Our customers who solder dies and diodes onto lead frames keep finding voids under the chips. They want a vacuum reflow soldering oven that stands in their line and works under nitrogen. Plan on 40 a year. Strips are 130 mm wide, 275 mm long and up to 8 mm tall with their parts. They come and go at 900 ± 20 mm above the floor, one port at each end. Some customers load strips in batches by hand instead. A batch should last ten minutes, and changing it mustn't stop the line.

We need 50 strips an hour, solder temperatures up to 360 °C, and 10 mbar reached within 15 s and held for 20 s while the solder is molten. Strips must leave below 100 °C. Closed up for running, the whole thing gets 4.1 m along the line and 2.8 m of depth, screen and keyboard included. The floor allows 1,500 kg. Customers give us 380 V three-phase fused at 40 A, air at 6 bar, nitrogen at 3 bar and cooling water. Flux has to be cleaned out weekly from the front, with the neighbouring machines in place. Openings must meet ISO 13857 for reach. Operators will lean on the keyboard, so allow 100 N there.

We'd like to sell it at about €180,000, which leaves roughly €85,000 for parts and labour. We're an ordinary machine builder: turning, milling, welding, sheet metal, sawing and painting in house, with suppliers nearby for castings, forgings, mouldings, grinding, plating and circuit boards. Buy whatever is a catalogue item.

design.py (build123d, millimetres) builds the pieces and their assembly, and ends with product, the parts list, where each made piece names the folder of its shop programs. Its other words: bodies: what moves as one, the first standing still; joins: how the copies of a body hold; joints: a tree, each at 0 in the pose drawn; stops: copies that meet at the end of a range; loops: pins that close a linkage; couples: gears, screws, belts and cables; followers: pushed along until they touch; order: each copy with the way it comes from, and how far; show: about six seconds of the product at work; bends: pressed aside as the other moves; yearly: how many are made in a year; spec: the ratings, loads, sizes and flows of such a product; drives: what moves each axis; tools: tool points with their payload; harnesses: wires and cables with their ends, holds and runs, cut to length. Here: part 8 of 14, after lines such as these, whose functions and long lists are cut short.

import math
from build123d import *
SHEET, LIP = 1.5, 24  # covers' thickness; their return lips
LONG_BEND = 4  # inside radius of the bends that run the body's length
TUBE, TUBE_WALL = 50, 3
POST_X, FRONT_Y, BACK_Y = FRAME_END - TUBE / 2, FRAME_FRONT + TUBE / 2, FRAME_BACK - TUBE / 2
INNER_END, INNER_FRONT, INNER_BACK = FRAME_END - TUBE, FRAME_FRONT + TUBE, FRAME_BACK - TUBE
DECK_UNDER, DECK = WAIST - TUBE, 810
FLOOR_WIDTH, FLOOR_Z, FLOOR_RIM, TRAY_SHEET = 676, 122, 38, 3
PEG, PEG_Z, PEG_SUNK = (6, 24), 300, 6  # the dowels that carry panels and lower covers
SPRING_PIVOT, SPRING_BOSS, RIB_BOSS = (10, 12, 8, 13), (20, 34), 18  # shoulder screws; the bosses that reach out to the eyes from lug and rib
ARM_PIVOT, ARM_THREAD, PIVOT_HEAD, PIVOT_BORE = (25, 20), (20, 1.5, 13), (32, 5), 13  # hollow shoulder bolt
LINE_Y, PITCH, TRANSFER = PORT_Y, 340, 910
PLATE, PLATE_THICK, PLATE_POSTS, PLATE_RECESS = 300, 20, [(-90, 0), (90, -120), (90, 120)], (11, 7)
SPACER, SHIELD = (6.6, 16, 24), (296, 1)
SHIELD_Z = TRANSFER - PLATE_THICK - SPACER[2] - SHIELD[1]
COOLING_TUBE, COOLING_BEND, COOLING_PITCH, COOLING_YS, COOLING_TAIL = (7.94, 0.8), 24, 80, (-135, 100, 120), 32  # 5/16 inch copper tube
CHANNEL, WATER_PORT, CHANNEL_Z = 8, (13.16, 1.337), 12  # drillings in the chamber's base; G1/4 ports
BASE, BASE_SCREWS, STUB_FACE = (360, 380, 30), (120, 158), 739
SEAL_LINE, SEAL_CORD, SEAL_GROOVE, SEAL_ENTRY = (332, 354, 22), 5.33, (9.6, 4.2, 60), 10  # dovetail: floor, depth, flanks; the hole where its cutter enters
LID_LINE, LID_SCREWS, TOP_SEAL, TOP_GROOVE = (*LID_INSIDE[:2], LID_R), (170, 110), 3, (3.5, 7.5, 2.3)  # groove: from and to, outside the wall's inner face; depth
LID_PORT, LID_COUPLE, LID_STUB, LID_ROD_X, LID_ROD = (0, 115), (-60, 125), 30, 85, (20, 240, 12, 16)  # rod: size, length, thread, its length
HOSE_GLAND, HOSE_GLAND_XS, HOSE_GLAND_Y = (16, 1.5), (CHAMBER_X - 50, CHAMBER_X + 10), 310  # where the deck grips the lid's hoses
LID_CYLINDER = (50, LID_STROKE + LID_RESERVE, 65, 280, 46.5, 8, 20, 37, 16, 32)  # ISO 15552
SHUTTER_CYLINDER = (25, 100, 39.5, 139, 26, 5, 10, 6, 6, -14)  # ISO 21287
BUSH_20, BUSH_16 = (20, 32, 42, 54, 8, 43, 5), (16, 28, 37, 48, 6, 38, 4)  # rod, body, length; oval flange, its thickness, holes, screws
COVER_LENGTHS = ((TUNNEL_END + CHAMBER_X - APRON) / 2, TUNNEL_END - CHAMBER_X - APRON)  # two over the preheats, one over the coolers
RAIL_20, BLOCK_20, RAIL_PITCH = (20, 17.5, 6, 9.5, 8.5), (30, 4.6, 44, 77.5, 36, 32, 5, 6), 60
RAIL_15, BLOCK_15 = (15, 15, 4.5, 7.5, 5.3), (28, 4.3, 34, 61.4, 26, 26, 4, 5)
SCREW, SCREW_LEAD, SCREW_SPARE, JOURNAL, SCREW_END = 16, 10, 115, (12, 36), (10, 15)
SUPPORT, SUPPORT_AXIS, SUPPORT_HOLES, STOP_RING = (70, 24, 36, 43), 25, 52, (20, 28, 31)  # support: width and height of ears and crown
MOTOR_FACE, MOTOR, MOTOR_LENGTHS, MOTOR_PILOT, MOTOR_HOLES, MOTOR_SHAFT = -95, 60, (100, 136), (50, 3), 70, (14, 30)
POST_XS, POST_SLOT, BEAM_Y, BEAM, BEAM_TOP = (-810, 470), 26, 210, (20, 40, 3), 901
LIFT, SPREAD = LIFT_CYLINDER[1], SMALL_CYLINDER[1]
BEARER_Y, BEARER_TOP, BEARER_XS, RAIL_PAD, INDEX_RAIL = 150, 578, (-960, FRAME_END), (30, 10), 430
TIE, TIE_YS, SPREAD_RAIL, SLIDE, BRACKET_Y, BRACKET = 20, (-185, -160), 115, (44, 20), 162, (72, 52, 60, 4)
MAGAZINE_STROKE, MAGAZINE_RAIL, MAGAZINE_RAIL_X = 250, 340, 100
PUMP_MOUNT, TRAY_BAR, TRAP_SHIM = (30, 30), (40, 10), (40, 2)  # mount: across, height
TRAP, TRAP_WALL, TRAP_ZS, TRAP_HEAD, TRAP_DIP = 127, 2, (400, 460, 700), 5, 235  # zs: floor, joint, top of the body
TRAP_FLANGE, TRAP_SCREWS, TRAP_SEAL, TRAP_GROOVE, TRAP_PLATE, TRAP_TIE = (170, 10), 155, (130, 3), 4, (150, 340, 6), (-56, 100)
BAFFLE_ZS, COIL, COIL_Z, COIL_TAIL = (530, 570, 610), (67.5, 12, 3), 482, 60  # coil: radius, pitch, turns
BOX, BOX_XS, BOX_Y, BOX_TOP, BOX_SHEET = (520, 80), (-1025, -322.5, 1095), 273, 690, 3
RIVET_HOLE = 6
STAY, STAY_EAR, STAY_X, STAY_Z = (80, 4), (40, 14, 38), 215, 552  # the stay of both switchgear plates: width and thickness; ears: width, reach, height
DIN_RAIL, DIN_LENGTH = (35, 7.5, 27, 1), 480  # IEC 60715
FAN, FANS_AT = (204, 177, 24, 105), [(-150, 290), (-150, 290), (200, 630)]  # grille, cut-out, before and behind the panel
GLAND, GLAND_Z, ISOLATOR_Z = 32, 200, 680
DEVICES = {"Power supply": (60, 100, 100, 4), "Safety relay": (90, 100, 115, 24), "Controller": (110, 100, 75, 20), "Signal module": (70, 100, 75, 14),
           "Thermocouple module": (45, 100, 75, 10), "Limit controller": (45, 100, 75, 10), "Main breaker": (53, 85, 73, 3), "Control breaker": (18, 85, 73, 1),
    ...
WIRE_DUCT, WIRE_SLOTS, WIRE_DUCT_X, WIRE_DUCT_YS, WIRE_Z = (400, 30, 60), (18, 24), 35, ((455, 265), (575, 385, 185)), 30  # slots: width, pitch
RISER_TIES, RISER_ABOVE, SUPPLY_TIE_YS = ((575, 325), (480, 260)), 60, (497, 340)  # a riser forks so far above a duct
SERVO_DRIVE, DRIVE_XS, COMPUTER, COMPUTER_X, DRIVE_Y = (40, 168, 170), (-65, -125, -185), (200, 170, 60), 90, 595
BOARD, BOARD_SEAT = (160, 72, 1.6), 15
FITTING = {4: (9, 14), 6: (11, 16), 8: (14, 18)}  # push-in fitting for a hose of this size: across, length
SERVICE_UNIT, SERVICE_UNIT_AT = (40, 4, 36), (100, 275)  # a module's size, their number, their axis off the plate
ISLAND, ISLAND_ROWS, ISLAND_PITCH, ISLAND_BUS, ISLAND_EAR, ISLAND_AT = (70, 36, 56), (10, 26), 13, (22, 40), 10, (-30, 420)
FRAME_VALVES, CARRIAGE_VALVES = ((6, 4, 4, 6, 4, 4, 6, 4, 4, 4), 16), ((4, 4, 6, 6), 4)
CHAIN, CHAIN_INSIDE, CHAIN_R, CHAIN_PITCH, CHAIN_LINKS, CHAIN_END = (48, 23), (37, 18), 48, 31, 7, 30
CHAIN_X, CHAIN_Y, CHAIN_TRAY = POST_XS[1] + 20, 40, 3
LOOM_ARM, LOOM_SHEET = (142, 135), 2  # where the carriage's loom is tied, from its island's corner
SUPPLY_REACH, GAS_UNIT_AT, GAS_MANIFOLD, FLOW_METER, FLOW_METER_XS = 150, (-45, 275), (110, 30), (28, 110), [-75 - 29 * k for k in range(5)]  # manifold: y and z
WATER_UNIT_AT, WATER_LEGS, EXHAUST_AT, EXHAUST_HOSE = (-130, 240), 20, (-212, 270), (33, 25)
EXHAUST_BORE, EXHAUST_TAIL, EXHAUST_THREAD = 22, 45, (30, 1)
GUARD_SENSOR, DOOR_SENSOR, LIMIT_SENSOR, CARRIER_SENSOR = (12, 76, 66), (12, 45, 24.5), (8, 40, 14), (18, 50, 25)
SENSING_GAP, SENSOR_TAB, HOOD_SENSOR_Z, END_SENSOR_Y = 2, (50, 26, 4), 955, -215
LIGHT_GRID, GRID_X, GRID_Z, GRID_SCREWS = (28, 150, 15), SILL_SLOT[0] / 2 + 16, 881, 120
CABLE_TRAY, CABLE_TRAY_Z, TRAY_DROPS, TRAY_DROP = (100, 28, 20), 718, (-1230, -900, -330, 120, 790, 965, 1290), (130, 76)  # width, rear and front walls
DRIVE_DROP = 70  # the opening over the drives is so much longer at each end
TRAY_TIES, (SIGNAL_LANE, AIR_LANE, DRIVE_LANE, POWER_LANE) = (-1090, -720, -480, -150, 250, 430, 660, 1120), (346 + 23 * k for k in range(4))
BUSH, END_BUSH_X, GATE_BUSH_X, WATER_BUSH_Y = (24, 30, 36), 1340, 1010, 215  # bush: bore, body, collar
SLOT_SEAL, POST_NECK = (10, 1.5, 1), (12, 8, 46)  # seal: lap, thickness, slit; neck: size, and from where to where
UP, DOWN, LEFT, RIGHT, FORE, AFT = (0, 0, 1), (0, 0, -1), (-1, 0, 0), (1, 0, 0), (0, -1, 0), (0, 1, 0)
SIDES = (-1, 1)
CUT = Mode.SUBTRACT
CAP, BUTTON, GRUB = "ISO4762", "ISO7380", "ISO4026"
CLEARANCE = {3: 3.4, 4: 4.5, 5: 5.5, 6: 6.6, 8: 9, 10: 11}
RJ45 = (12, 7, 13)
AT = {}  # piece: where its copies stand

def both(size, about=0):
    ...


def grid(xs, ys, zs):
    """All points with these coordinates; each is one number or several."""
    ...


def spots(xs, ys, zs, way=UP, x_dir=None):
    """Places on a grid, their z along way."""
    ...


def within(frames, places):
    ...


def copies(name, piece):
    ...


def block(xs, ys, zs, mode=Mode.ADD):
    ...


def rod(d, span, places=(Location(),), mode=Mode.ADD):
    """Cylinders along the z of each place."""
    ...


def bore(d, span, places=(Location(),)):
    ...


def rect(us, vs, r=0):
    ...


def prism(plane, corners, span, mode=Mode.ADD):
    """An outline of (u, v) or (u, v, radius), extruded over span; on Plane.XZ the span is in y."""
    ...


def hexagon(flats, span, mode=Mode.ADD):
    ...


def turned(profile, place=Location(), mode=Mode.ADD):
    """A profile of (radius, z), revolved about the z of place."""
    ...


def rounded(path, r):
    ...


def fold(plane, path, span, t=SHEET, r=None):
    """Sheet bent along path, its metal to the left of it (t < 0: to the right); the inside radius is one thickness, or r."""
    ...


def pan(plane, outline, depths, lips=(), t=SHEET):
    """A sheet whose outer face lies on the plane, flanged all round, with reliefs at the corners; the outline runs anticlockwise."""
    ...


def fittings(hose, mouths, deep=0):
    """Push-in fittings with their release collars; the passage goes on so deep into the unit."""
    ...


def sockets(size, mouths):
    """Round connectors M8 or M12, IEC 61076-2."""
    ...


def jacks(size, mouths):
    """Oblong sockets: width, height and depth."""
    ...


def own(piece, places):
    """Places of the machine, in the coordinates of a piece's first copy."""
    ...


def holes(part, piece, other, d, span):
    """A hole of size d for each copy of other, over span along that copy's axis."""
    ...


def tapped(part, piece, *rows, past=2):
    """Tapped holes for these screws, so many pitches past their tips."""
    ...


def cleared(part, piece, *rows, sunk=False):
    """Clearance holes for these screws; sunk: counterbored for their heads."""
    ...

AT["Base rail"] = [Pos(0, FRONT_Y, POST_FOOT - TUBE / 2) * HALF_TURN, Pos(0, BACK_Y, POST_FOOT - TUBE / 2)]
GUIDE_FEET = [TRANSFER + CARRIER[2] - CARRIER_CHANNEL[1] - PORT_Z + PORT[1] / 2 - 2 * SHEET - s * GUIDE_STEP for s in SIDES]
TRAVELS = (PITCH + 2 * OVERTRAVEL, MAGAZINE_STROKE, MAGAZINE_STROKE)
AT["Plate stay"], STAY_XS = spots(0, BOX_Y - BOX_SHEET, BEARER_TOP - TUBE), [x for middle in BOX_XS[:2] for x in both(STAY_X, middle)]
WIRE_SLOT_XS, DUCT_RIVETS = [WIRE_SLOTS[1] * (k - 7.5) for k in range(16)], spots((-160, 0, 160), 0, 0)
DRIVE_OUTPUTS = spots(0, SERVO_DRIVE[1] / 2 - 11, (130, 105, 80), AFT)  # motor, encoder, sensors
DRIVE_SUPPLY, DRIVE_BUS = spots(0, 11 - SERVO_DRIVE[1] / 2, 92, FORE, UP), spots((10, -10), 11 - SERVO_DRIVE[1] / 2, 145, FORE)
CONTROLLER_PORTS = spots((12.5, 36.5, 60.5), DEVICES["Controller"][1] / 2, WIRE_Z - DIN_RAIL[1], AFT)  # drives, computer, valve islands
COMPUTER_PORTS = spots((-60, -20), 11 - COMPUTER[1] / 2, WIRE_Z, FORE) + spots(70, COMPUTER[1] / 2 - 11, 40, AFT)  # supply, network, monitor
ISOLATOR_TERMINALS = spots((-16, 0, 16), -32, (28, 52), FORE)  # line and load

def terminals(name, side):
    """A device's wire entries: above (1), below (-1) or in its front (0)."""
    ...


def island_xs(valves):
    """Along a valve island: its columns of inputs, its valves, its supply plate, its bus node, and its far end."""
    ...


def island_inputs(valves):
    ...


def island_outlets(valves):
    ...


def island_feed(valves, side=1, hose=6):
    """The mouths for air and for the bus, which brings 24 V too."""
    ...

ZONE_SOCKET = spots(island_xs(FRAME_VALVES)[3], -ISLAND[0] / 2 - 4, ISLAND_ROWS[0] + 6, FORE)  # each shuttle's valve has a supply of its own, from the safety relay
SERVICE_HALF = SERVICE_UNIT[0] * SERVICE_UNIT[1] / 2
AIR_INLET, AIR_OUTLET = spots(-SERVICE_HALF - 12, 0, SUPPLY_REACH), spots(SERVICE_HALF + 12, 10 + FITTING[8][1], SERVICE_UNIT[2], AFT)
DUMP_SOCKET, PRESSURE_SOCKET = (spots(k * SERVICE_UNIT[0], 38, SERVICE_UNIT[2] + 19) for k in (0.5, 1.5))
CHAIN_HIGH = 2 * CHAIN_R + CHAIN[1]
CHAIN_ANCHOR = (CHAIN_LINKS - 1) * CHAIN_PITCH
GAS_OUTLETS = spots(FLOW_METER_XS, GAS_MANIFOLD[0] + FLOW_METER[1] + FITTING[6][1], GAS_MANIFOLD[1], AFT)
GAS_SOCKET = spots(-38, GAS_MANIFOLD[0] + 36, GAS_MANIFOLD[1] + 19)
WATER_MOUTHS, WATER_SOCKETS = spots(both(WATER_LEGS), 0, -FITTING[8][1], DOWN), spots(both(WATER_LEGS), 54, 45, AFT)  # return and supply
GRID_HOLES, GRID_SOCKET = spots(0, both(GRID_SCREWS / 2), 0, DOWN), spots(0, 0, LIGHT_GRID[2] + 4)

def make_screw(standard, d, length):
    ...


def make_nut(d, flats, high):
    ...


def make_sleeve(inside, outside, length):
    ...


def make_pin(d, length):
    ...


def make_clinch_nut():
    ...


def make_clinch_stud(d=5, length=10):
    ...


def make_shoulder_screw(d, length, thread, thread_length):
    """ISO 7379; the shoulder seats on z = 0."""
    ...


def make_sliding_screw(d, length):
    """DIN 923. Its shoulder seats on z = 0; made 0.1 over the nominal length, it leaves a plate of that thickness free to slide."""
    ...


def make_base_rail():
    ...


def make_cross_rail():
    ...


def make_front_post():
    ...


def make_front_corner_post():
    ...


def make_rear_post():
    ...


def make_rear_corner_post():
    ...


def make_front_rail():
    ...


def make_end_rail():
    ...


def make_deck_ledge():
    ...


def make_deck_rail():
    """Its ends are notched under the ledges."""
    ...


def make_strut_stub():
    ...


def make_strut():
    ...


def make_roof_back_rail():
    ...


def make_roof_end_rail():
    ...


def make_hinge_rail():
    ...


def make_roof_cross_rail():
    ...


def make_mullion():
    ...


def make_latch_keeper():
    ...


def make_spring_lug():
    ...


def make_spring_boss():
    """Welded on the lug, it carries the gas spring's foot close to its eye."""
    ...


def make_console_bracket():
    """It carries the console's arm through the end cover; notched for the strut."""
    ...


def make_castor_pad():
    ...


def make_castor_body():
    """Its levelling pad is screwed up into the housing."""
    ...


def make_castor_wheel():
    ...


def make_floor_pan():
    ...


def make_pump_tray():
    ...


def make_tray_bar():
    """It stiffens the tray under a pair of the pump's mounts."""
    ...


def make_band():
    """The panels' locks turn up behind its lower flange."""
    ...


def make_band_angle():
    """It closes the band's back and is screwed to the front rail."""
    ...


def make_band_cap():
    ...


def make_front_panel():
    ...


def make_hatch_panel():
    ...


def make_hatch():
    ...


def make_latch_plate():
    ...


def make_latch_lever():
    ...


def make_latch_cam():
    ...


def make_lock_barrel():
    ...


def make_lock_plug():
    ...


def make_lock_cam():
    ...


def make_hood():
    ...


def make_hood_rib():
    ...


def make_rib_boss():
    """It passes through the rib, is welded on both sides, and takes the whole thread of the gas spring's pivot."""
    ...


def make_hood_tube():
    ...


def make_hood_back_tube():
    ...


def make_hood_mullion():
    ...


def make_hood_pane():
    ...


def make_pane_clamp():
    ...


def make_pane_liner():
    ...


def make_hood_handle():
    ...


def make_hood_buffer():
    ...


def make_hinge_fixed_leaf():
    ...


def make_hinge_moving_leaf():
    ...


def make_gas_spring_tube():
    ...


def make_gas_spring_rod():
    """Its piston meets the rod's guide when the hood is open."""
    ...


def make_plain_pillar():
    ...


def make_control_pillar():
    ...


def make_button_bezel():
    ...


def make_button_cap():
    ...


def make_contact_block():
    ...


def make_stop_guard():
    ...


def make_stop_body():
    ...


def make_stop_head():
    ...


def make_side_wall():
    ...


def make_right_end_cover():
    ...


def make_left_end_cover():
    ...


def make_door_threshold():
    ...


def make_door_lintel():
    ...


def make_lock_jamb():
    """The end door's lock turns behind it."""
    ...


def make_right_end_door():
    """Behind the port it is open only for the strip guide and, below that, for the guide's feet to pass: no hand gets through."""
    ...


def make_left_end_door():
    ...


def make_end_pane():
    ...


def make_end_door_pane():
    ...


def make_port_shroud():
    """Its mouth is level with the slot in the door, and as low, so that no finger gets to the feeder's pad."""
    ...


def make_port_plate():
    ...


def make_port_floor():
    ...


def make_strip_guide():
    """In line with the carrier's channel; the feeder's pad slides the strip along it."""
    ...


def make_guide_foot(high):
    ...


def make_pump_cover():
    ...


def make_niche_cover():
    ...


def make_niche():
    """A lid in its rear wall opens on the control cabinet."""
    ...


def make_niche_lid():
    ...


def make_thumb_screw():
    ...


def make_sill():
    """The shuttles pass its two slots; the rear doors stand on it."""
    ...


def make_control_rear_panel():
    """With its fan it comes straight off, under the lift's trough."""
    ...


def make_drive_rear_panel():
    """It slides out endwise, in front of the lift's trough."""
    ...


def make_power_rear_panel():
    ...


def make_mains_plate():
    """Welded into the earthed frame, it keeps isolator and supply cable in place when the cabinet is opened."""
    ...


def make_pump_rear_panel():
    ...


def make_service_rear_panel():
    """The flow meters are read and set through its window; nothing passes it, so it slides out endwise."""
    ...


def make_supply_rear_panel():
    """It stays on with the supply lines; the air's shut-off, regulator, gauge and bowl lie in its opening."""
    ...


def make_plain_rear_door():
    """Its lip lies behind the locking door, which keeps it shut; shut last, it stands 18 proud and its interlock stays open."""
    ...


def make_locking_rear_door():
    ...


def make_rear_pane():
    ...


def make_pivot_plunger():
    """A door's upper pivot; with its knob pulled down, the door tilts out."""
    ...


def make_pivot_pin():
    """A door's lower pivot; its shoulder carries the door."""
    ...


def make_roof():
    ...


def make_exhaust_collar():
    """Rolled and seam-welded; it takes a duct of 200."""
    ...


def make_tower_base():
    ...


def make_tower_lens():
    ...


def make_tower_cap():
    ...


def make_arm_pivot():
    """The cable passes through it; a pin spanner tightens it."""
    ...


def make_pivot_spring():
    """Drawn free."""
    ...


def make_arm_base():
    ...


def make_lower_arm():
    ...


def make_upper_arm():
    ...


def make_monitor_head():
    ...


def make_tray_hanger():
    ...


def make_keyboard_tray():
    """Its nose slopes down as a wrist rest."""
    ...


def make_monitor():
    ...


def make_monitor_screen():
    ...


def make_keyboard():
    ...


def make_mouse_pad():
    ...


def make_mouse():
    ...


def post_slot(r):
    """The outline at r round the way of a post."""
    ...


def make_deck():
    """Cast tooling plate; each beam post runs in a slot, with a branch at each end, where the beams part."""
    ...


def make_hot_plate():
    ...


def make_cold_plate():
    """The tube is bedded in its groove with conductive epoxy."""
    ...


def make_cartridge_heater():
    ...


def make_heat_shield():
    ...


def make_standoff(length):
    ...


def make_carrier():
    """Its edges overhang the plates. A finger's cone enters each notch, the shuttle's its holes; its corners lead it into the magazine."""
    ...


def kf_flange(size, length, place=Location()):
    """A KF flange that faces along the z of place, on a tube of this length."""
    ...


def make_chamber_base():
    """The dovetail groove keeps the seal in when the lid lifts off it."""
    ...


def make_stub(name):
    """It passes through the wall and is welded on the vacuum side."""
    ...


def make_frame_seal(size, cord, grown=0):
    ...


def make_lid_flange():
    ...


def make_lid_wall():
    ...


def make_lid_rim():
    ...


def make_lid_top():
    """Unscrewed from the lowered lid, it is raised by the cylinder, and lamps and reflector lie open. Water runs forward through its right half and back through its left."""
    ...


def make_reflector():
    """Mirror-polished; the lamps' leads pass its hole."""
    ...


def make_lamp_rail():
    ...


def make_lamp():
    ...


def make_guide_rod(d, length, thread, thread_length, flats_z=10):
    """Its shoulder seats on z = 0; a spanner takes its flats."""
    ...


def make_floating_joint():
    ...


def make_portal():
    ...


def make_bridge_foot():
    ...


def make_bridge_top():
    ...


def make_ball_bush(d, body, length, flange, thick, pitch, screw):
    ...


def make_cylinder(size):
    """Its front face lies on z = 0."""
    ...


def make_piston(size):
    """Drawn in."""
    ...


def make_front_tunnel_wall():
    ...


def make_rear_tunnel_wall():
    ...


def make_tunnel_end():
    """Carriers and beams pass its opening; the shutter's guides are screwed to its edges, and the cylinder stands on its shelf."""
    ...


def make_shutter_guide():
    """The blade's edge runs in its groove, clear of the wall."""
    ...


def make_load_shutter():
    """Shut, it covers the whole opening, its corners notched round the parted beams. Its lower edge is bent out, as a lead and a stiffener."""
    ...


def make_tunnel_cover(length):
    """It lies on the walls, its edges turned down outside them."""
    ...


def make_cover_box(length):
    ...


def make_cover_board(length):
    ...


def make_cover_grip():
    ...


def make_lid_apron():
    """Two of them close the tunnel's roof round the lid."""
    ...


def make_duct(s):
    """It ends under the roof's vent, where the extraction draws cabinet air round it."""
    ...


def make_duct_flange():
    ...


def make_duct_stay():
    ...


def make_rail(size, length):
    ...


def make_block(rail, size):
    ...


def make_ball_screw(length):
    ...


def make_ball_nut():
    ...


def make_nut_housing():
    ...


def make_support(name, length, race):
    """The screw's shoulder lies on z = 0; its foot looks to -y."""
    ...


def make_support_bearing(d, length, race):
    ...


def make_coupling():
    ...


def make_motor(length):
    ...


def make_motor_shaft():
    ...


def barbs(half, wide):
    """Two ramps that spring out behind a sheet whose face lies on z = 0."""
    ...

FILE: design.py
def make_trap_coil():
    """Soldered round the trap, it takes the water first."""
    (r, pitch, turns), (d, wall) = COIL, COOLING_TUBE
    with BuildPart() as part:
        with BuildLine() as line:
            coil = add(Edge.make_helix(pitch, pitch * turns, r).rotate(Axis.Z, 90)).edge()
            tail = Line((COIL_TAIL, r, 0), (d, r, 0))
            Spline(tail @ 1, coil @ 0, tangents=(LEFT, coil % 0))
            Spline(coil @ 1, (-d, r, pitch * turns), tangents=(coil % 1, LEFT))
            Line((-d, r, pitch * turns), (-COIL_TAIL, r, pitch * turns))
        with BuildSketch(Plane(tail @ 0, z_dir=tail % 0)):
            Circle(d / 2)
            Circle(d / 2 - wall, mode=CUT)
        sweep(path=line.wire())
    return part.part


def make_trap_plate():
    with BuildPart() as part:
        prism(Plane.XY, rect(both(TRAP_PLATE[0] / 2), both(TRAP_PLATE[1] / 2), 8), (0, TRAP_PLATE[2]))
        bore(TRAP, (0, TRAP_PLATE[2]))
        holes(part, "Trap plate", "Trap plate screw", 10, (-TRAP_PLATE[2], 0))  # wide, so that the trap finds its place under the chamber
        bore(6, (0, TRAP_PLATE[2]), spots(both(8, TRAP_TIE[0]), TRAP_TIE[1], 0))  # for a cable tie
    return part.part


def make_trap_shim():
    """Its thickness is chosen at assembly, so that the trap's flange meets the chamber's without strain."""
    with BuildPart() as part:
        prism(Plane.XY, rect(both(TRAP_PLATE[0] / 2), both(TRAP_SHIM[0] / 2), 4), (0, TRAP_SHIM[1]))
        cleared(part, "Trap shim", "Trap plate screw")
    return part.part


# ---- Cabinets
def mounting_plate(part, name, *more_screws):
    pan(Plane((0, 0, -BOX_SHEET), LEFT, DOWN), rect(both(BOX[0] / 2), (FLOOR_Z + SHEET, BOX_TOP)), [BOX[1], BOX[1], 20, BOX[1]], t=BOX_SHEET)
    cleared(part, name, "Plate foot screw", *more_screws)


def tie_slots(side, ys):
    """Bridges for cable ties in a mounting plate's cheek."""
    with Locations(*grid(side * BOX[0] / 2, ys, both(12, WIRE_Z))):
        Box(4 * BOX_SHEET, 10, 4, mode=CUT)

def make_control_plate():
    with BuildPart() as part:
        mounting_plate(part, "Control plate", "Stay screw")
        tie_slots(1, RISER_TIES[0])
        tie_slots(-1, SUPPLY_TIE_YS)
        tapped(part, "Control plate", "Device rail screw", "Device screw")
        bore(RIVET_HOLE, (-BOX_SHEET, 0), own("Control plate", within(AT["Wiring duct"][:2], DUCT_RIVETS)))
    return part.part


def make_power_plate():
    with BuildPart() as part:
        mounting_plate(part, "Power plate", "Stay screw")
        tapped(part, "Power plate", "Device rail screw")
        tie_slots(-1, RISER_TIES[1])
        bore(RIVET_HOLE, (-BOX_SHEET, 0), own("Power plate", within(AT["Wiring duct"][2:], DUCT_RIVETS)))
    return part.part


def make_service_plate():
    with BuildPart() as part:
        mounting_plate(part, "Service plate")
        tapped(part, "Service plate", "Service unit screw", "Island screw")
        bore(FITTING[8][0] + 4, (-FITTING[8][1], 0), own("Service plate", within(AT["Water unit"], WATER_MOUTHS)))
        holes(part, "Service plate", "Exhaust connector", EXHAUST_THREAD[0], (-BOX_SHEET, 0))  # M30 x 1
    return part.part


def make_plate_stay():
    """Welded flat on two cross rails; its ears hold the switchgear plates near their upper corners."""
    (wide, t), (ear, reach, high) = STAY, STAY_EAR
    with BuildPart() as part:
        prism(Plane.XY, rect((STAY_XS[0] - ear / 2 - 5, TUBE / 2), (-reach - wide, -reach), 3), (0, t))
        for x in STAY_XS:
            fold(Plane.YZ, [(-reach, 0), (0, 0), (0, high)], both(ear / 2, x), t)
        tapped(part, "Plate stay", "Stay screw")
    return part.part


def make_device_rail():
    wide, high, web, t = DIN_RAIL
    with BuildPart() as part:
        fold(Plane.YZ, [(s * y, z) for s in SIDES for y, z in [(web / 2, 0), (web / 2, high - t), (wide / 2, high - t)][::s]], both(DIN_LENGTH / 2), t, r=0.5)
        cleared(part, "Device rail", "Device rail screw")
    return part.part


def rail_foot(wide, high, crown):
    """The rail's face lies on z = 0; two sprung lips catch behind its edges. crown: the upper half of the outline."""
    edge = DIN_RAIL[0] / 2
    side = [(edge + 0.1, 0), (edge + 0.1, -DIN_RAIL[3]), (edge - 0.6, -DIN_RAIL[3]), (edge + 0.5, -5), (edge + 2, -5), (edge + 2, 8), (edge + 3.5, 8), (edge + 3.5, -5), (high / 2, -5), *crown]
    prism(Plane.YZ, [(s * y, z) for s in SIDES for y, z in side[::s]], (0, wide))


def make_device(name):
    wide, high, deep, count = DEVICES[name]
    shoulder, entries = round(0.7 * deep) - 5, terminals(name, 1) * (name != "Controller") + terminals(name, -1)
    with BuildPart() as part:
        rail_foot(wide, high, [(high / 2, shoulder), (high / 4, shoulder), (high / 4, deep - 5)])
        clamp_screws = [Pos(p.position.X, 0.8 * p.position.Y, shoulder) for p in entries]
        with Locations(*entries, *(terminals(name, 0) if name == "Terminal row" else clamp_screws)):
            Box(*[3.5 if count > 6 else 6] * 2, 4, mode=CUT)
        if "breaker" in name:
            block((3, wide - 3), (2, 10), (deep - 5, deep + 3))  # toggle
        if name == "Controller":
            jacks(RJ45, CONTROLLER_PORTS)
    return part.part


def make_board_carrier():
    """The board lies on its ledges, and snaps under the lips at its ends."""
    (wide, high, _, _), edge, top = DEVICES["Board carrier"], BOARD[1] / 2 + 0.1, BOARD_SEAT + BOARD[2]
    with BuildPart() as part:
        rail_foot(wide, high, [(high / 2, top), (edge, top), (edge, BOARD_SEAT), (edge - 2, BOARD_SEAT), (edge - 2, BOARD_SEAT - 5)])
        block((4, wide - 4), (edge - 0.5, high), (BOARD_SEAT - 4, top), CUT)  # room for the plugs
        for x, s in ((0, 1), (wide, -1)):
            prism(Plane.XZ, [(x + s * u, z) for u, z in ((0, 9), (1.9, 9), (1.9, top), (2.5, top), (1.2, top + 3), (0, top + 3))], both(edge - 4))
    return part.part


def make_driver_board():
    """The controller's outputs switch heater relays, pump, light tower, gas and water through its drivers."""
    with BuildPart() as part:
        block(both(BOARD[0] / 2), both(BOARD[1] / 2), (0, BOARD[2]))
    return part.part


def make_wiring_duct():
    """Drawn with its cover and its split rivets, which catch behind the plate."""
    (long, wide, high), r = WIRE_DUCT, RIVET_HOLE / 2
    with BuildPart() as part:
        block(both(long / 2), both(wide / 2), (0, high))
        block(both(long / 2), both(wide / 2 - 1.5), (2, high - 2), CUT)
        with Locations(*grid(WIRE_SLOT_XS, 0, high / 2 + 1)):
            Box(WIRE_SLOTS[0], wide, high - 14, mode=CUT)
        for place in DUCT_RIVETS:
            turned([(0, 0), (r - 0.1, 0), (r - 0.1, -BOX_SHEET), (r + 0.4, -BOX_SHEET), (r - 1, -3 * BOX_SHEET), (0, -3 * BOX_SHEET)], place)
            block(both(0.75, place.position.X), both(2 * r), (-3 * BOX_SHEET, 0), CUT)
    return part.part


def footed_case(part, name, wide, high, deep):
    block(both(wide / 2), both(high / 2), (0, 3))
    block(both(wide / 2), both(high / 2 - 11), (3, deep))
    cleared(part, name, "Device screw")


def make_servo_drive():
    with BuildPart() as part:
        footed_case(part, "Servo drive", *SERVO_DRIVE)
        jacks((36, 7, 8), DRIVE_OUTPUTS + DRIVE_SUPPLY)
        jacks(RJ45, DRIVE_BUS)
        jacks((28, 12, 1), spots(0, 50, SERVO_DRIVE[2]))  # display
    return part.part


def make_computer():
    with BuildPart() as part:
        footed_case(part, "Computer", *COMPUTER)
        jacks((11, 7, 8), COMPUTER_PORTS[:1])
        jacks(RJ45, COMPUTER_PORTS[1:])
        jacks((6, COMPUTER[1], 10), spots([12 * k for k in range(-7, 8)], 0, COMPUTER[2]))  # cooling fins
    return part.part


def make_filter_fan():
    wide, cut, front, back = FAN
    with BuildPart() as part:
        block(both(wide / 2), both(wide / 2), (0, front))
        chamfer(part.edges().group_by(Axis.Z)[-1], 10)
        block(both(cut / 2 - 0.1), both(cut / 2 - 0.1), (-18, 0))
        block(both(62), both(62), (-back, 0))
        barbs(cut / 2, 40)
        block(both(cut / 2 - 2), both(cut / 2 - 2), (-15, 4), CUT)
        bore(115, (10 - back, 0))
        with Locations(*grid(0, [12 * (k - 5.5) for k in range(12)], front)):
            Box(150, 6, 2 * front, mode=CUT)  # louvres
        with Locations(*grid(0, [12 * k for k in range(-3, 4)], -back)):
            Box(80, 8, 20, mode=CUT)  # finger guard
    return part.part


def make_isolator_plate():
    with BuildPart() as part:
        prism(Plane.XY, rect(both(33), both(33), 5), (0, 6))
        rod(22, (-14, 0))
        bore(10.1, (-8, 6))
        bore(14.1, (-8.05, -3.95))
    return part.part


def make_isolator_knob():
    with BuildPart() as part:
        rod(14, (-8, -4))
        rod(10, (-4, 6.1))
        rod(50, (6.1, 12))
        prism(Plane.XY, rect(both(27), both(6), 4), (12, 23))
    return part.part


def make_isolator():
    with BuildPart() as part:
        rod(34, (0, 15))
        block(both(27), both(32), (15, 65))
        bore(22, (0, 14))
        bore(6, (-2, 0), ISOLATOR_TERMINALS)
    return part.part


def make_mains_gland():
    with BuildPart() as part:
        hexagon(41, (0, 8))
        turned([(0, -12), (GLAND / 2, -12), (GLAND / 2, 8), (19, 8), (19, 28), (14, 36), (0, 36)])
        bore(19, (-12, 36))
    return part.part


# ---- Air, gas and water
def make_service_unit():
    """Along x: plug for the supply's coupling, lockable shut-off valve, filter-regulator with gauge, soft-start and dump valve, pressure switch."""
    size, count, axis = SERVICE_UNIT
    shut_off, regulator, *electric = spots([size * (k + 0.5) - SERVICE_HALF for k in range(count)], 0, axis, AFT)
    with BuildPart() as part:
        for module in (shut_off, regulator, *electric):
            prism(Plane.XZ, rect(both(size / 2 - 1, module.position.X), both(size / 2, axis), 5), both(size / 2))
        block(both(SERVICE_HALF + 22), both(10), both(10, axis))
        for x in both(size):
            block(both(6, x), (-42, 12), (0, 3))
            block(both(3, x), both(12), (0, axis))
        turned([(0, -112), (5, -112), (5, -100), (12, -98), (15, -88), (15, 0), (11, 0), (11, 28), (15, 28), (14, 58), (0, 58)], regulator)
        rod(size - 6, (axis, axis + 38), [Pos(regulator.position.X, 0, 0)])
        rod(26, (0, 32), [shut_off])
        block(both(18, shut_off.position.X), (32, 44), both(4, axis))
        for module in electric:
            block(both(13, module.position.X), (0, 52), both(15, axis))
        sockets(8, DUMP_SOCKET + PRESSURE_SOCKET)
        turned([(0, axis - 150), (8, axis - 150), (8, -20), (6, -20), (6, -13), (4.8, -12), (4.8, -9), (6, -8), (6, -5), (5, -4), (5, 0), (0, 0)], *AIR_INLET)  # coupling plug, DN 7.2
        bore(7.2, (axis - 150, 0), AIR_INLET)
        fittings(8, AIR_OUTLET, 10)
        bore(9, both(SERVICE_HALF + 17), spots(0, 0, axis, RIGHT))
        cleared(part, "Service unit", "Service unit screw")
    return part.part


def make_valve_island(name, valves):
    """Valves on a manifold, between an input module and a bus node; the frame's island passes air and bus on to the carriage's."""
    (inputs, stations, air, bus, end), (deep, base, high) = island_xs(valves), ISLAND
    with BuildPart() as part:
        block((-ISLAND_EAR, end + ISLAND_EAR), both(15), (0, 4))
        block((0, end), both(deep / 2), (0, base))
        for x in stations:
            prism(Plane.YZ, [(-deep / 2, base), (deep / 2 - 4, base), (deep / 2 - 4, high - 4), (-8, high - 4), (-8, high), (-deep / 2, high)], both(ISLAND_PITCH / 2 - 0.5, x))
        rod(4, (0, 1), spots(stations, 0, high - 4))  # manual overrides
        rod(12, (base, high), spots(air, both(18), 0))  # silencers
        block(both(ISLAND_BUS[0] / 2, bus), both(deep / 2), (base, high))
        sockets(8, island_inputs(valves) + ZONE_SOCKET * (valves == FRAME_VALVES))
        for k, hose in enumerate(valves[0]):
            fittings(hose, island_outlets(valves)[2 * k:2 * k + 2], 15)
        for side, hose in ((1, 6), (-1, 8))[:1 + (valves == FRAME_VALVES)]:
            mouths = island_feed(valves, side, hose)
            fittings(hose, mouths[:1], deep / 2)
            sockets(12, mouths[1:])
        bore(9, (stations[0] - 4, air + 5), spots(0, 0, ISLAND_ROWS[1], RIGHT))
        cleared(part, name, "Island screw")
    return part.part


def make_loom_arm():
    """It lies under the carriage's island; the loom is tied to its end."""
    (x, y), end = LOOM_ARM, island_xs(CARRIAGE_VALVES)[-1] + ISLAND_EAR
    with BuildPart() as part:
        prism(Plane.XY, rounded([(-ISLAND_EAR, -15), (end, -15), (end, 40), (x + 10, y - 20), (x + 10, y + 18), (x - 10, y + 18), (x - 10, y - 15), (end - 60, 15), (-ISLAND_EAR, 15)], 3), (-LOOM_SHEET, 0))
        bore(5.5, (-LOOM_SHEET, 0), spots(x, both(10, y), 0))
        cleared(part, "Loom arm", "Island screw")
    return part.part


def supply_pipes(d, flats, places, root):
    """Pipes from the unit to the service opening, each ending in a threaded socket."""
    for place in places:
        rod(d, (root, SUPPLY_REACH), [place])
        with BuildSketch(Plane(place).offset(SUPPLY_REACH)) as sketch:
            RegularPolygon(flats / 2, 6, major_radius=False)
        extrude(sketch.sketch, amount=-18)


def make_gas_unit():
    """Inlet G1/4, filter-regulator with gauge, solenoid valve, and flow meters with needle valves for preheat, cooling, refill and the two curtains."""
    (y, z), (wide, high) = GAS_MANIFOLD, FLOW_METER
    far = FLOW_METER_XS[-1] - wide / 2
    with BuildPart() as part:
        block((far, 12), (y - 30, y + 12), (0, 3))
        block((far, 12), both(12, y), (0, z + 12))
        block(both(10), (-10, y), both(10, z))
        prism(Plane.XZ, rect(both(20), both(20, z), 5), both(20, y / 2))
        rod(34, (z, z + 38), [Pos(0, y / 2, 0)])
        rod(28, (0, 58), spots(0, y / 2, z, LEFT))
        block(both(13, GAS_SOCKET[0].position.X), (y, y + 50), both(15, z))
        sockets(8, GAS_SOCKET)
        for x in FLOW_METER_XS:
            block(both(wide / 2, x), (y, y + high), both(12, z))
        rod(14, (z, z + 30), spots(FLOW_METER_XS, y + 16, 0))
        jacks((8, high - 45, 2), spots(FLOW_METER_XS, y + high / 2 + 12, z + 12))
        supply_pipes(14, 19, [Location()], z)
        bore(8, (z - 5, SUPPLY_REACH))
        bore(WATER_PORT[0], (SUPPLY_REACH - 12, SUPPLY_REACH))
        bore(7, (0, y + 5), spots(0, 0, z, AFT))
        bore(6, (0, -far - 8), spots(0, y, z, LEFT))
        fittings(6, GAS_OUTLETS, high)
        cleared(part, "Gas unit", "Service unit screw")
    return part.part


def make_water_unit():
    """Sockets G1/2: the supply has a strainer and a solenoid valve, the return a flow switch."""
    legs = spots(both(WATER_LEGS), 0, 0)
    with BuildPart() as part:
        block(both(WATER_LEGS + 36), both(16), (0, 3))
        for x in both(WATER_LEGS):
            prism(Plane.XY, rect(both(16, x), both(16), 4), (0, 75))
        rod(28, (-50, -4), WATER_SOCKETS)
        sockets(8, WATER_SOCKETS)
        supply_pipes(21, 27, legs, 0)
        rod(18, (0, 45), spots(WATER_LEGS, 0, 105, FORE))
        bore(12, (6, SUPPLY_REACH), legs)
        bore(20.96, (SUPPLY_REACH - 14, SUPPLY_REACH), legs)
        fittings(8, WATER_MOUTHS, 10)
        cleared(part, "Water unit", "Service unit screw")
    return part.part


def make_exhaust_connector():
    """A hose tail inside, a KF25 flange for the exhaust line outside."""
    with BuildPart() as part:
        rod(EXHAUST_HOSE[1], (-EXHAUST_TAIL, 0))
        rod(EXHAUST_THREAD[0], (-8, 0))
        hexagon(36, (0, 8))
        kf_flange(25, SUPPLY_REACH, Pos(0, 0, SUPPLY_REACH))
        bore(EXHAUST_BORE, (-EXHAUST_TAIL, SUPPLY_REACH))
    return part.part


def chain_joints():
    """The links' pins in x and z, from the fixed end round the bend to the carriage."""
    low = CHAIN[1] / 2
    bend = [(-CHAIN_PITCH - CHAIN_R * math.sin(k * math.pi / 5), low + CHAIN_R * (1 - math.cos(k * math.pi / 5))) for k in range(6)]
    return [(CHAIN_ANCHOR - k * CHAIN_PITCH, low) for k in range(CHAIN_LINKS)] + bend + [(0, low + 2 * CHAIN_R)]


def chain_end(x, floor, zs):
    """An end bracket, with a tongue that the cables are tied to."""
    block((x, x + CHAIN_END), both(CHAIN[0] / 2), floor)
    block((x, x + CHAIN_END + 14), both(4), floor)
    block((x + CHAIN_END + 11, x + CHAIN_END + 14), both(7), floor)
    for s in SIDES:
        block((x, x + CHAIN_END), (s * CHAIN_INSIDE[0] / 2, s * CHAIN[0] / 2), zs)


def make_drag_chain():
    pins = [Vector(x, 0, z) for x, z in chain_joints()]
    with BuildPart() as part:
        for a, b in zip(pins, pins[1:]):
            with Locations(Plane((a + b) / 2, b - a, AFT)):
                Box((b - a).length, CHAIN[1], CHAIN[0])
                Box(2 * CHAIN_PITCH, CHAIN[1], CHAIN_INSIDE[0], mode=CUT)
        for a, b in zip(pins, pins[1:]):
            with Locations(*within([Plane((a + b) / 2, b - a, AFT).location], spots(0, both((CHAIN[1] + CHAIN_INSIDE[1]) / 4), 0))):
                Box(12, (CHAIN[1] - CHAIN_INSIDE[1]) / 2, CHAIN[0])
        chain_end(CHAIN_ANCHOR, (0, 2.5), (0, CHAIN[1]))
        bore(7, (-1, 0), [p for pin in pins[:-1] for s in SIDES for p in spots(pin.X, s * CHAIN[0] / 2, pin.Z, (0, s, 0))])
        bore(CLEARANCE[4], (-3, 0), own("Drag chain", AT["Chain screw"][:2]))
    return part.part


def make_chain_bracket():
    with BuildPart() as part:
        chain_end(0, (CHAIN_HIGH - 2.5, CHAIN_HIGH + 1), (2 * CHAIN_R, CHAIN_HIGH))
        cleared(part, "Chain bracket", "Chain screw")
    return part.part


def make_chain_tray():
    """It hangs on the rear bearer, under the chain's lower run."""
    wall, edge = LINE_Y + BEARER_Y - TUBE / 2 - CHAIN_Y - CHAIN_TRAY, -CHAIN[0] / 2 - 6
    with BuildPart() as part:
        fold(Plane.YZ, [(wall, 60), (wall, 0), (edge, 0), (edge, 18)], (-2 * CHAIN_PITCH, CHAIN_ANCHOR + CHAIN_END), CHAIN_TRAY)
        tapped(part, "Chain tray", "Chain screw")
    return part.part


# ---- Sensors and cable ways
def make_barrel_sensor(d, length, seat):
    """Its face lies on z = 0; drawn with its lock nut."""
    with BuildPart() as part:
        turned([(0, 0), (d / 2 - 1, 0), (d / 2, -1), (d / 2, 4 - length), (d / 2 - 1, 4 - length), (d / 2 - 1, -length), (0, -length)])
        hexagon(d + 5, (-seat - 4, -seat))
    return part.part


def make_sensor_tab():
    root, wide, thick = SENSOR_TAB
    with BuildPart() as part:
        prism(Plane.XY, [(root, -wide / 2), (root, wide / 2), (-wide / 2, wide / 2, 6), (-wide / 2, -wide / 2, 6)], (0, thick))
        bore(GUARD_SENSOR[0], (0, thick))  # M12 x 1
    return part.part


def make_light_grid():
    """Sender and receiver flank a shuttle's slot; while that lift's hood is open, a hand between them stops the transport."""
    wide, long, deep = LIGHT_GRID
    with BuildPart() as part:
        prism(Plane.XZ, rect(both(wide / 2), (0, deep), 2), both(long / 2))
        jacks((long - 6, deep - 6, 0.5), spots(wide / 2, 0, deep / 2, RIGHT))  # window
        sockets(8, GRID_SOCKET)
        bore(4, (-8, 0), GRID_HOLES)
    return part.part


def make_cable_tray():
    """Signals, hoses, motor cables and power lie in four lanes, tied to bridges in its floor, and drop through its openings."""
    wide, back, front = CABLE_TRAY
    with BuildPart() as part:
        fold(Plane.YZ, [(INNER_BACK - wide, front), (INNER_BACK - wide, 0), (INNER_BACK, 0), (INNER_BACK, back)], both(POST_X + 15), r=LONG_BEND)
        for x in TRAY_DROPS:
            prism(Plane.XY, rect(both(TRAY_DROP[0] / 2 + DRIVE_DROP * (x == TRAY_DROPS[1]), x), both(TRAY_DROP[1] / 2, INNER_BACK - wide / 2), 15), (0, SHEET), CUT)
        with Locations(*grid(TRAY_TIES, [lane + 11.5 for lane in (SIGNAL_LANE, AIR_LANE, DRIVE_LANE)] + [POWER_LANE + 7], 0)):
            Box(10, 4, 4 * SHEET, mode=CUT)
        cleared(part, "Cable tray", "Cable tray screw")
    return part.part


def make_cable_bush(length):
    clear, body, collar = (d / 2 for d in BUSH)
    with BuildPart() as part:
        turned([(clear + 1, -length), (body - 0.5, -length), (body + 0.04, 0.5 - length), (body + 0.04, 0), (collar, 0), (collar, 2), (clear + 2, 2), (clear, 0), (clear, 1 - length)])
    return part.part


def make_hose_gland():
    r = HOSE_GLAND[0] / 2
    with BuildPart() as part:
        hexagon(20, (0, 4))
        turned([(0, -10), (r, -10), (r, 4), (r + 1.5, 4), (r + 1.5, 18), (r - 1, 22), (0, 22)])
        bore(8.2, (-10, 22))
    return part.part


def make_slot_seal():
    """Its lips close a post's slot in the deck, and part round the post as it passes."""
    lap, thick, slit = SLOT_SEAL
    with BuildPart() as part:
        prism(Plane.XY, rounded(post_slot(POST_SLOT / 2 + lap), 10), (0, thick))
        prism(Plane.XY, post_slot(slit / 2), (0, thick), CUT)
        bore(POST_NECK[0] + 0.4, (0, thick), spots((0, PITCH), (0, SPREAD), 0))
    return part.part


if __name__ == "__main__":
    assembly = Compound(children=[
        *copies("Base rail", make_base_rail()),  # Base rail
        *copies("Base cross rail", make_cross_rail()),  # Base cross rail
        *copies("Front post", make_front_post()),  # Front post
        *copies("Front corner post", make_front_corner_post()),  # Front corner post
        *copies("Rear post", make_rear_post()),  # Rear post
        *copies("Rear corner post", make_rear_corner_post()),  # Rear corner post
        *copies("Front rail", make_front_rail()),  # Front rail
        *copies("End rail", make_end_rail()),  # End rail
        *copies("Deck ledge", make_deck_ledge()),  # Deck ledge
        *copies("Deck rail", make_deck_rail()),  # Deck rail
        *copies("Strut stub", make_strut_stub()),  # Strut stub
        *copies("Strut", make_strut()),  # Strut
        *copies("Roof back rail", make_roof_back_rail()),  # Roof back rail
        *copies("Roof end rail", make_roof_end_rail()),  # Roof end rail
        *copies("Hinge rail", make_hinge_rail()),  # Hinge rail
        *copies("Roof cross rail", make_roof_cross_rail()),  # Roof cross rail
        *copies("Mullion", make_mullion()),  # Mullion
        *copies("Latch keeper", make_latch_keeper()),  # Latch keeper
        *copies("Spring lug", make_spring_lug()),  # Spring lug
        *copies("Spring boss", make_spring_boss()),  # Spring boss
        *copies("Console bracket", make_console_bracket()),  # Console bracket
        *copies("Castor pad", make_castor_pad()),  # Castor pad
        *copies("Castor body", make_castor_body()),  # Castor body
        *copies("Castor wheel", make_castor_wheel()),  # Castor wheel
        *copies("Floor pan", make_floor_pan()),  # Floor pan
        *copies("Pump tray", make_pump_tray()),  # Pump tray
        *copies("Tray bar", make_tray_bar()),  # Tray bar
        *copies("Band", make_band()),  # Band
        *copies("Band angle", make_band_angle()),  # Band angle
        *copies("Band cap", make_band_cap()),  # Band cap
        *copies("Front panel", make_front_panel()),  # Front panel
        *copies("Hatch panel", make_hatch_panel()),  # Hatch panel
        *copies("Hatch", make_hatch()),  # Hatch
        *copies("Hatch stud", make_clinch_stud()),  # Hatch stud
        *copies("Hatch nut", make_nut(5, 8, 4.7)),  # Hatch nut
        *copies("Peg", make_pin(*PEG)),  # Peg
        *copies("Latch plate", make_latch_plate()),  # Latch plate
        *copies("Latch lever", make_latch_lever()),  # Latch lever
        *copies("Latch cam", make_latch_cam()),  # Latch cam
        *copies("Lock barrel", make_lock_barrel()),  # Lock barrel
        *copies("Lock plug", make_lock_plug()),  # Lock plug
        *copies("Lock cam", make_lock_cam()),  # Lock cam
        *copies("Hood", make_hood()),  # Hood
        *copies("Hood rib", make_hood_rib()),  # Hood rib
        *copies("Rib boss", make_rib_boss()),  # Rib boss
        *copies("Hood tube", make_hood_tube()),  # Hood tube
        *copies("Hood back tube", make_hood_back_tube()),  # Hood back tube
        *copies("Hood mullion", make_hood_mullion()),  # Hood mullion
        *copies("Hood pane", make_hood_pane()),  # Hood pane
        *copies("Pane clamp", make_pane_clamp()),  # Pane clamp
        *copies("Pane liner", make_pane_liner()),  # Pane liner
        *copies("Hood handle", make_hood_handle()),  # Hood handle
        *copies("Hood buffer", make_hood_buffer()),  # Hood buffer
        *copies("Hinge fixed leaf", make_hinge_fixed_leaf()),  # Hinge fixed leaf
        *copies("Hinge moving leaf", make_hinge_moving_leaf()),  # Hinge moving leaf
        *copies("Gas spring tube", make_gas_spring_tube()),  # Gas spring tube
        *copies("Gas spring rod", make_gas_spring_rod()),  # Gas spring rod
        *copies("Gas spring pivot", make_shoulder_screw(*SPRING_PIVOT)),  # Gas spring pivot
        *copies("Plain pillar", make_plain_pillar()),  # Plain pillar
        *copies("Control pillar", make_control_pillar()),  # Control pillar
        *copies("Button bezel", make_button_bezel()),  # Button bezel
        *copies("Grey button", make_button_cap()),  # Grey button
        *copies("Green button", make_button_cap()),  # Green button
        *copies("Red button", make_button_cap()),  # Red button
        *copies("Contact block", make_contact_block()),  # Contact block
        *copies("Stop guard", make_stop_guard()),  # Stop guard
        *copies("Stop body", make_stop_body()),  # Stop body
        *copies("Stop head", make_stop_head()),  # Stop head
        *copies("Side wall", make_side_wall()),  # Side wall
        *copies("Right end cover", make_right_end_cover()),  # Right end cover
        *copies("Left end cover", make_left_end_cover()),  # Left end cover
        *copies("Door threshold", make_door_threshold()),  # Door threshold
        *copies("Door lintel", make_door_lintel()),  # Door lintel
        *copies("Lock jamb", make_lock_jamb()),  # Lock jamb
        *copies("Right end door", make_right_end_door()),  # Right end door
        *copies("Left end door", make_left_end_door()),  # Left end door
        *copies("End pane", make_end_pane()),  # End pane
        *copies("End door pane", make_end_door_pane()),  # End door pane
        *copies("Port shroud", make_port_shroud()),  # Port shroud
        *copies("Port plate", make_port_plate()),  # Port plate
        *copies("Port floor", make_port_floor()),  # Port floor
        *copies("Strip guide", make_strip_guide()),  # Strip guide
        *copies("Entry guide foot", make_guide_foot(GUIDE_FEET[0])),  # Entry guide foot
        *copies("Guide foot", make_guide_foot(GUIDE_FEET[1])),  # Guide foot
        *copies("Pump cover", make_pump_cover()),  # Pump cover
        *copies("Niche cover", make_niche_cover()),  # Niche cover
        *copies("Niche", make_niche()),  # Niche
        *copies("Niche lid", make_niche_lid()),  # Niche lid
        *copies("Clinch nut", make_clinch_nut()),  # Clinch nut
        *copies("Niche knob", make_thumb_screw()),  # Niche knob
        *copies("Sill", make_sill()),  # Sill
        *copies("Control rear panel", make_control_rear_panel()),  # Control rear panel
        *copies("Power rear panel", make_power_rear_panel()),  # Power rear panel
        *copies("Mains plate", make_mains_plate()),  # Mains plate
        *copies("Pump rear panel", make_pump_rear_panel()),  # Pump rear panel
        *copies("Service rear panel", make_service_rear_panel()),  # Service rear panel
        *copies("Drive rear panel", make_drive_rear_panel()),  # Drive rear panel
        *copies("Supply rear panel", make_supply_rear_panel()),  # Supply rear panel
        *copies("Plain rear door", make_plain_rear_door()),  # Plain rear door
        *copies("Locking rear door", make_locking_rear_door()),  # Locking rear door
        *copies("Rear pane", make_rear_pane()),  # Rear pane
        *copies("Pivot plunger", make_pivot_plunger()),  # Pivot plunger
        *copies("Pivot pin", make_pivot_pin()),  # Pivot pin
        *copies("Roof", make_roof()),  # Roof
        *copies("Exhaust collar", make_exhaust_collar()),  # Exhaust collar
        *copies("Tower base", make_tower_base()),  # Tower base
        *copies("Yellow lens", make_tower_lens()),  # Yellow lens
        *copies("Green lens", make_tower_lens()),  # Green lens
        *copies("Red lens", make_tower_lens()),  # Red lens
        *copies("Tower cap", make_tower_cap()),  # Tower cap
        *copies("Arm base", make_arm_base()),  # Arm base
        *copies("Lower arm", make_lower_arm()),  # Lower arm
        *copies("Upper arm", make_upper_arm()),  # Upper arm
        *copies("Monitor head", make_monitor_head()),  # Monitor head
        *copies("Friction washer", make_sleeve(ARM_PIVOT[0] + 0.2, 44, 1)),  # Friction washer
        *copies("Pivot spring", make_pivot_spring()),  # Pivot spring
        *copies("Arm pivot", make_arm_pivot()),  # Arm pivot
        *copies("Tray hanger", make_tray_hanger()),  # Tray hanger
        *copies("Keyboard tray", make_keyboard_tray()),  # Keyboard tray
        *copies("Monitor", make_monitor()),  # Monitor
        *copies("Monitor screen", make_monitor_screen()),  # Monitor screen
        *copies("Keyboard", make_keyboard()),  # Keyboard
        *copies("Mouse pad", make_mouse_pad()),  # Mouse pad
        *copies("Mouse", make_mouse()),  # Mouse

        *copies("Deck", make_deck()),  # Deck
        *copies("Deck screw", make_sliding_screw(6, 5)),  # Deck screw
        *copies("Hot plate", make_hot_plate()),  # Hot plate
        *copies("Cold plate", make_cold_plate()),  # Cold plate
        *copies("Channel plug", make_screw(GRUB, 10, 8)),  # Channel plug
        *copies("Cartridge heater", make_cartridge_heater()),  # Cartridge heater
        *copies("Vacuum heater", make_cartridge_heater()),  # Vacuum heater
        *copies("Heat shield", make_heat_shield()),  # Heat shield
        *copies("Ceramic spacer", make_sleeve(*SPACER)),  # Ceramic spacer
        *copies("Plate post", make_standoff(SHIELD_Z - DECK)),  # Plate post
        *copies("Cold plate post", make_standoff(TRANSFER - PLATE_THICK - DECK)),  # Cold plate post
        *copies("Chamber post", make_standoff(SHIELD_Z - DECK - BASE[2])),  # Chamber post
        *copies("Carrier", make_carrier()),  # Carrier
        *copies("Chamber base", make_chamber_base()),  # Chamber base
        *copies("Pump stub", make_stub("Pump stub")),  # Pump stub
        *copies("Feed stub", make_stub("Feed stub")),  # Feed stub
        *copies("Small stub", make_stub("Small stub")),  # Small stub
        *copies("Lid stub", make_stub("Lid stub")),  # Lid stub
        *copies("Lid seal", make_frame_seal(SEAL_LINE, SEAL_CORD)),  # Lid seal
        *copies("Lid flange", make_lid_flange()),  # Lid flange
        *copies("Lid wall", make_lid_wall()),  # Lid wall
        *copies("Lid rim", make_lid_rim()),  # Lid rim
        *copies("Lid top seal", make_frame_seal(LID_LINE, TOP_SEAL, TOP_GROOVE[0] + TOP_SEAL / 2)),  # Lid top seal
        *copies("Lid top", make_lid_top()),  # Lid top
        *copies("Reflector", make_reflector()),  # Reflector
        *copies("Lamp rail", make_lamp_rail()),  # Lamp rail
        *copies("Lamp", make_lamp()),  # Lamp
        *copies("Lid rod", make_guide_rod(*LID_ROD)),  # Lid rod
        *copies("Floating joint", make_floating_joint()),  # Floating joint
        *copies("Portal", make_portal()),  # Portal
        *copies("Bridge foot", make_bridge_foot()),  # Bridge foot
        *copies("Bridge top", make_bridge_top()),  # Bridge top
        *copies("Lid bush", make_ball_bush(*BUSH_20)),  # Lid bush
        *copies("Floating bush screw", make_sliding_screw(3, BUSH_20[4])),  # Floating bush screw
        *copies("Lid cylinder", make_cylinder(LID_CYLINDER)),  # Lid cylinder
        *copies("Lid piston", make_piston(LID_CYLINDER)),  # Lid piston
        *copies("Front tunnel wall", make_front_tunnel_wall()),  # Front tunnel wall
        *copies("Rear tunnel wall", make_rear_tunnel_wall()),  # Rear tunnel wall
        *copies("Tunnel end", make_tunnel_end()),  # Tunnel end
        *copies("Load shutter", make_load_shutter()),  # Load shutter
        *copies("Unload shutter", make_load_shutter()),  # Unload shutter
        *copies("Shutter cylinder", make_cylinder(SHUTTER_CYLINDER)),  # Shutter cylinder
        *copies("Shutter piston", make_piston(SHUTTER_CYLINDER)),  # Shutter piston
        *copies("Shutter guide", make_shutter_guide()),  # Shutter guide
        *copies("Tunnel cover", make_tunnel_cover(COVER_LENGTHS[0])),  # Tunnel cover
        *copies("Cover box", make_cover_box(COVER_LENGTHS[0])),  # Cover box
        *copies("Cover board", make_cover_board(COVER_LENGTHS[0])),  # Cover board
        *copies("Cooler cover", make_tunnel_cover(COVER_LENGTHS[1])),  # Cooler cover
        *copies("Cooler box", make_cover_box(COVER_LENGTHS[1])),  # Cooler box
        *copies("Cooler board", make_cover_board(COVER_LENGTHS[1])),  # Cooler board
        *copies("Cover grip", make_cover_grip()),  # Cover grip
        *copies("Lid apron", make_lid_apron()),  # Lid apron
        *copies("Left duct", make_duct(-1)),  # Left duct
        *copies("Right duct", make_duct(1)),  # Right duct
        *copies("Duct flange", make_duct_flange()),  # Duct flange
        *copies("Duct stay", make_duct_stay()),  # Duct stay
        *copies("Index rail", make_rail(RAIL_20, INDEX_RAIL)),  # Index rail
        *copies("Magazine rail", make_rail(RAIL_20, MAGAZINE_RAIL)),  # Magazine rail
        *copies("Spread rail", make_rail(RAIL_15, SPREAD_RAIL)),  # Spread rail
        *copies("Index block", make_block(RAIL_20, BLOCK_20)),  # Index block
        *copies("Magazine block", make_block(RAIL_20, BLOCK_20)),  # Magazine block
        *copies("Spread block", make_block(RAIL_15, BLOCK_15)),  # Spread block
        *copies("Index screw", make_ball_screw(TRAVELS[0] + SCREW_SPARE)),  # Index screw
        *copies("Magazine screw", make_ball_screw(MAGAZINE_STROKE + SCREW_SPARE)),  # Magazine screw
        *copies("Index nut", make_ball_nut()),  # Index nut
        *copies("Magazine nut", make_ball_nut()),  # Magazine nut
        *copies("Nut housing", make_nut_housing()),  # Nut housing
        *copies("Fixed support", make_support("Fixed support", 25, 24)),  # Fixed support
        *copies("Free support", make_support("Free support", 20, 13)),  # Free support
        *copies("Fixed bearing", make_support_bearing(*JOURNAL, 24)),  # Fixed bearing
        *copies("Free bearing", make_support_bearing(*SCREW_END, 13)),  # Free bearing
        *copies("Stop ring", make_sleeve(*STOP_RING)),  # Stop ring
        *copies("Coupling", make_coupling()),  # Coupling
        *copies("Index motor", make_motor(MOTOR_LENGTHS[0])),  # Index motor
        *copies("Magazine motor", make_motor(MOTOR_LENGTHS[1])),  # Magazine motor
        *copies("Index motor shaft", make_motor_shaft()),  # Index motor shaft
        *copies("Magazine motor shaft", make_motor_shaft()),  # Magazine motor shaft
        *copies("Middle cross rail", make_cross_rail()),  # Middle cross rail
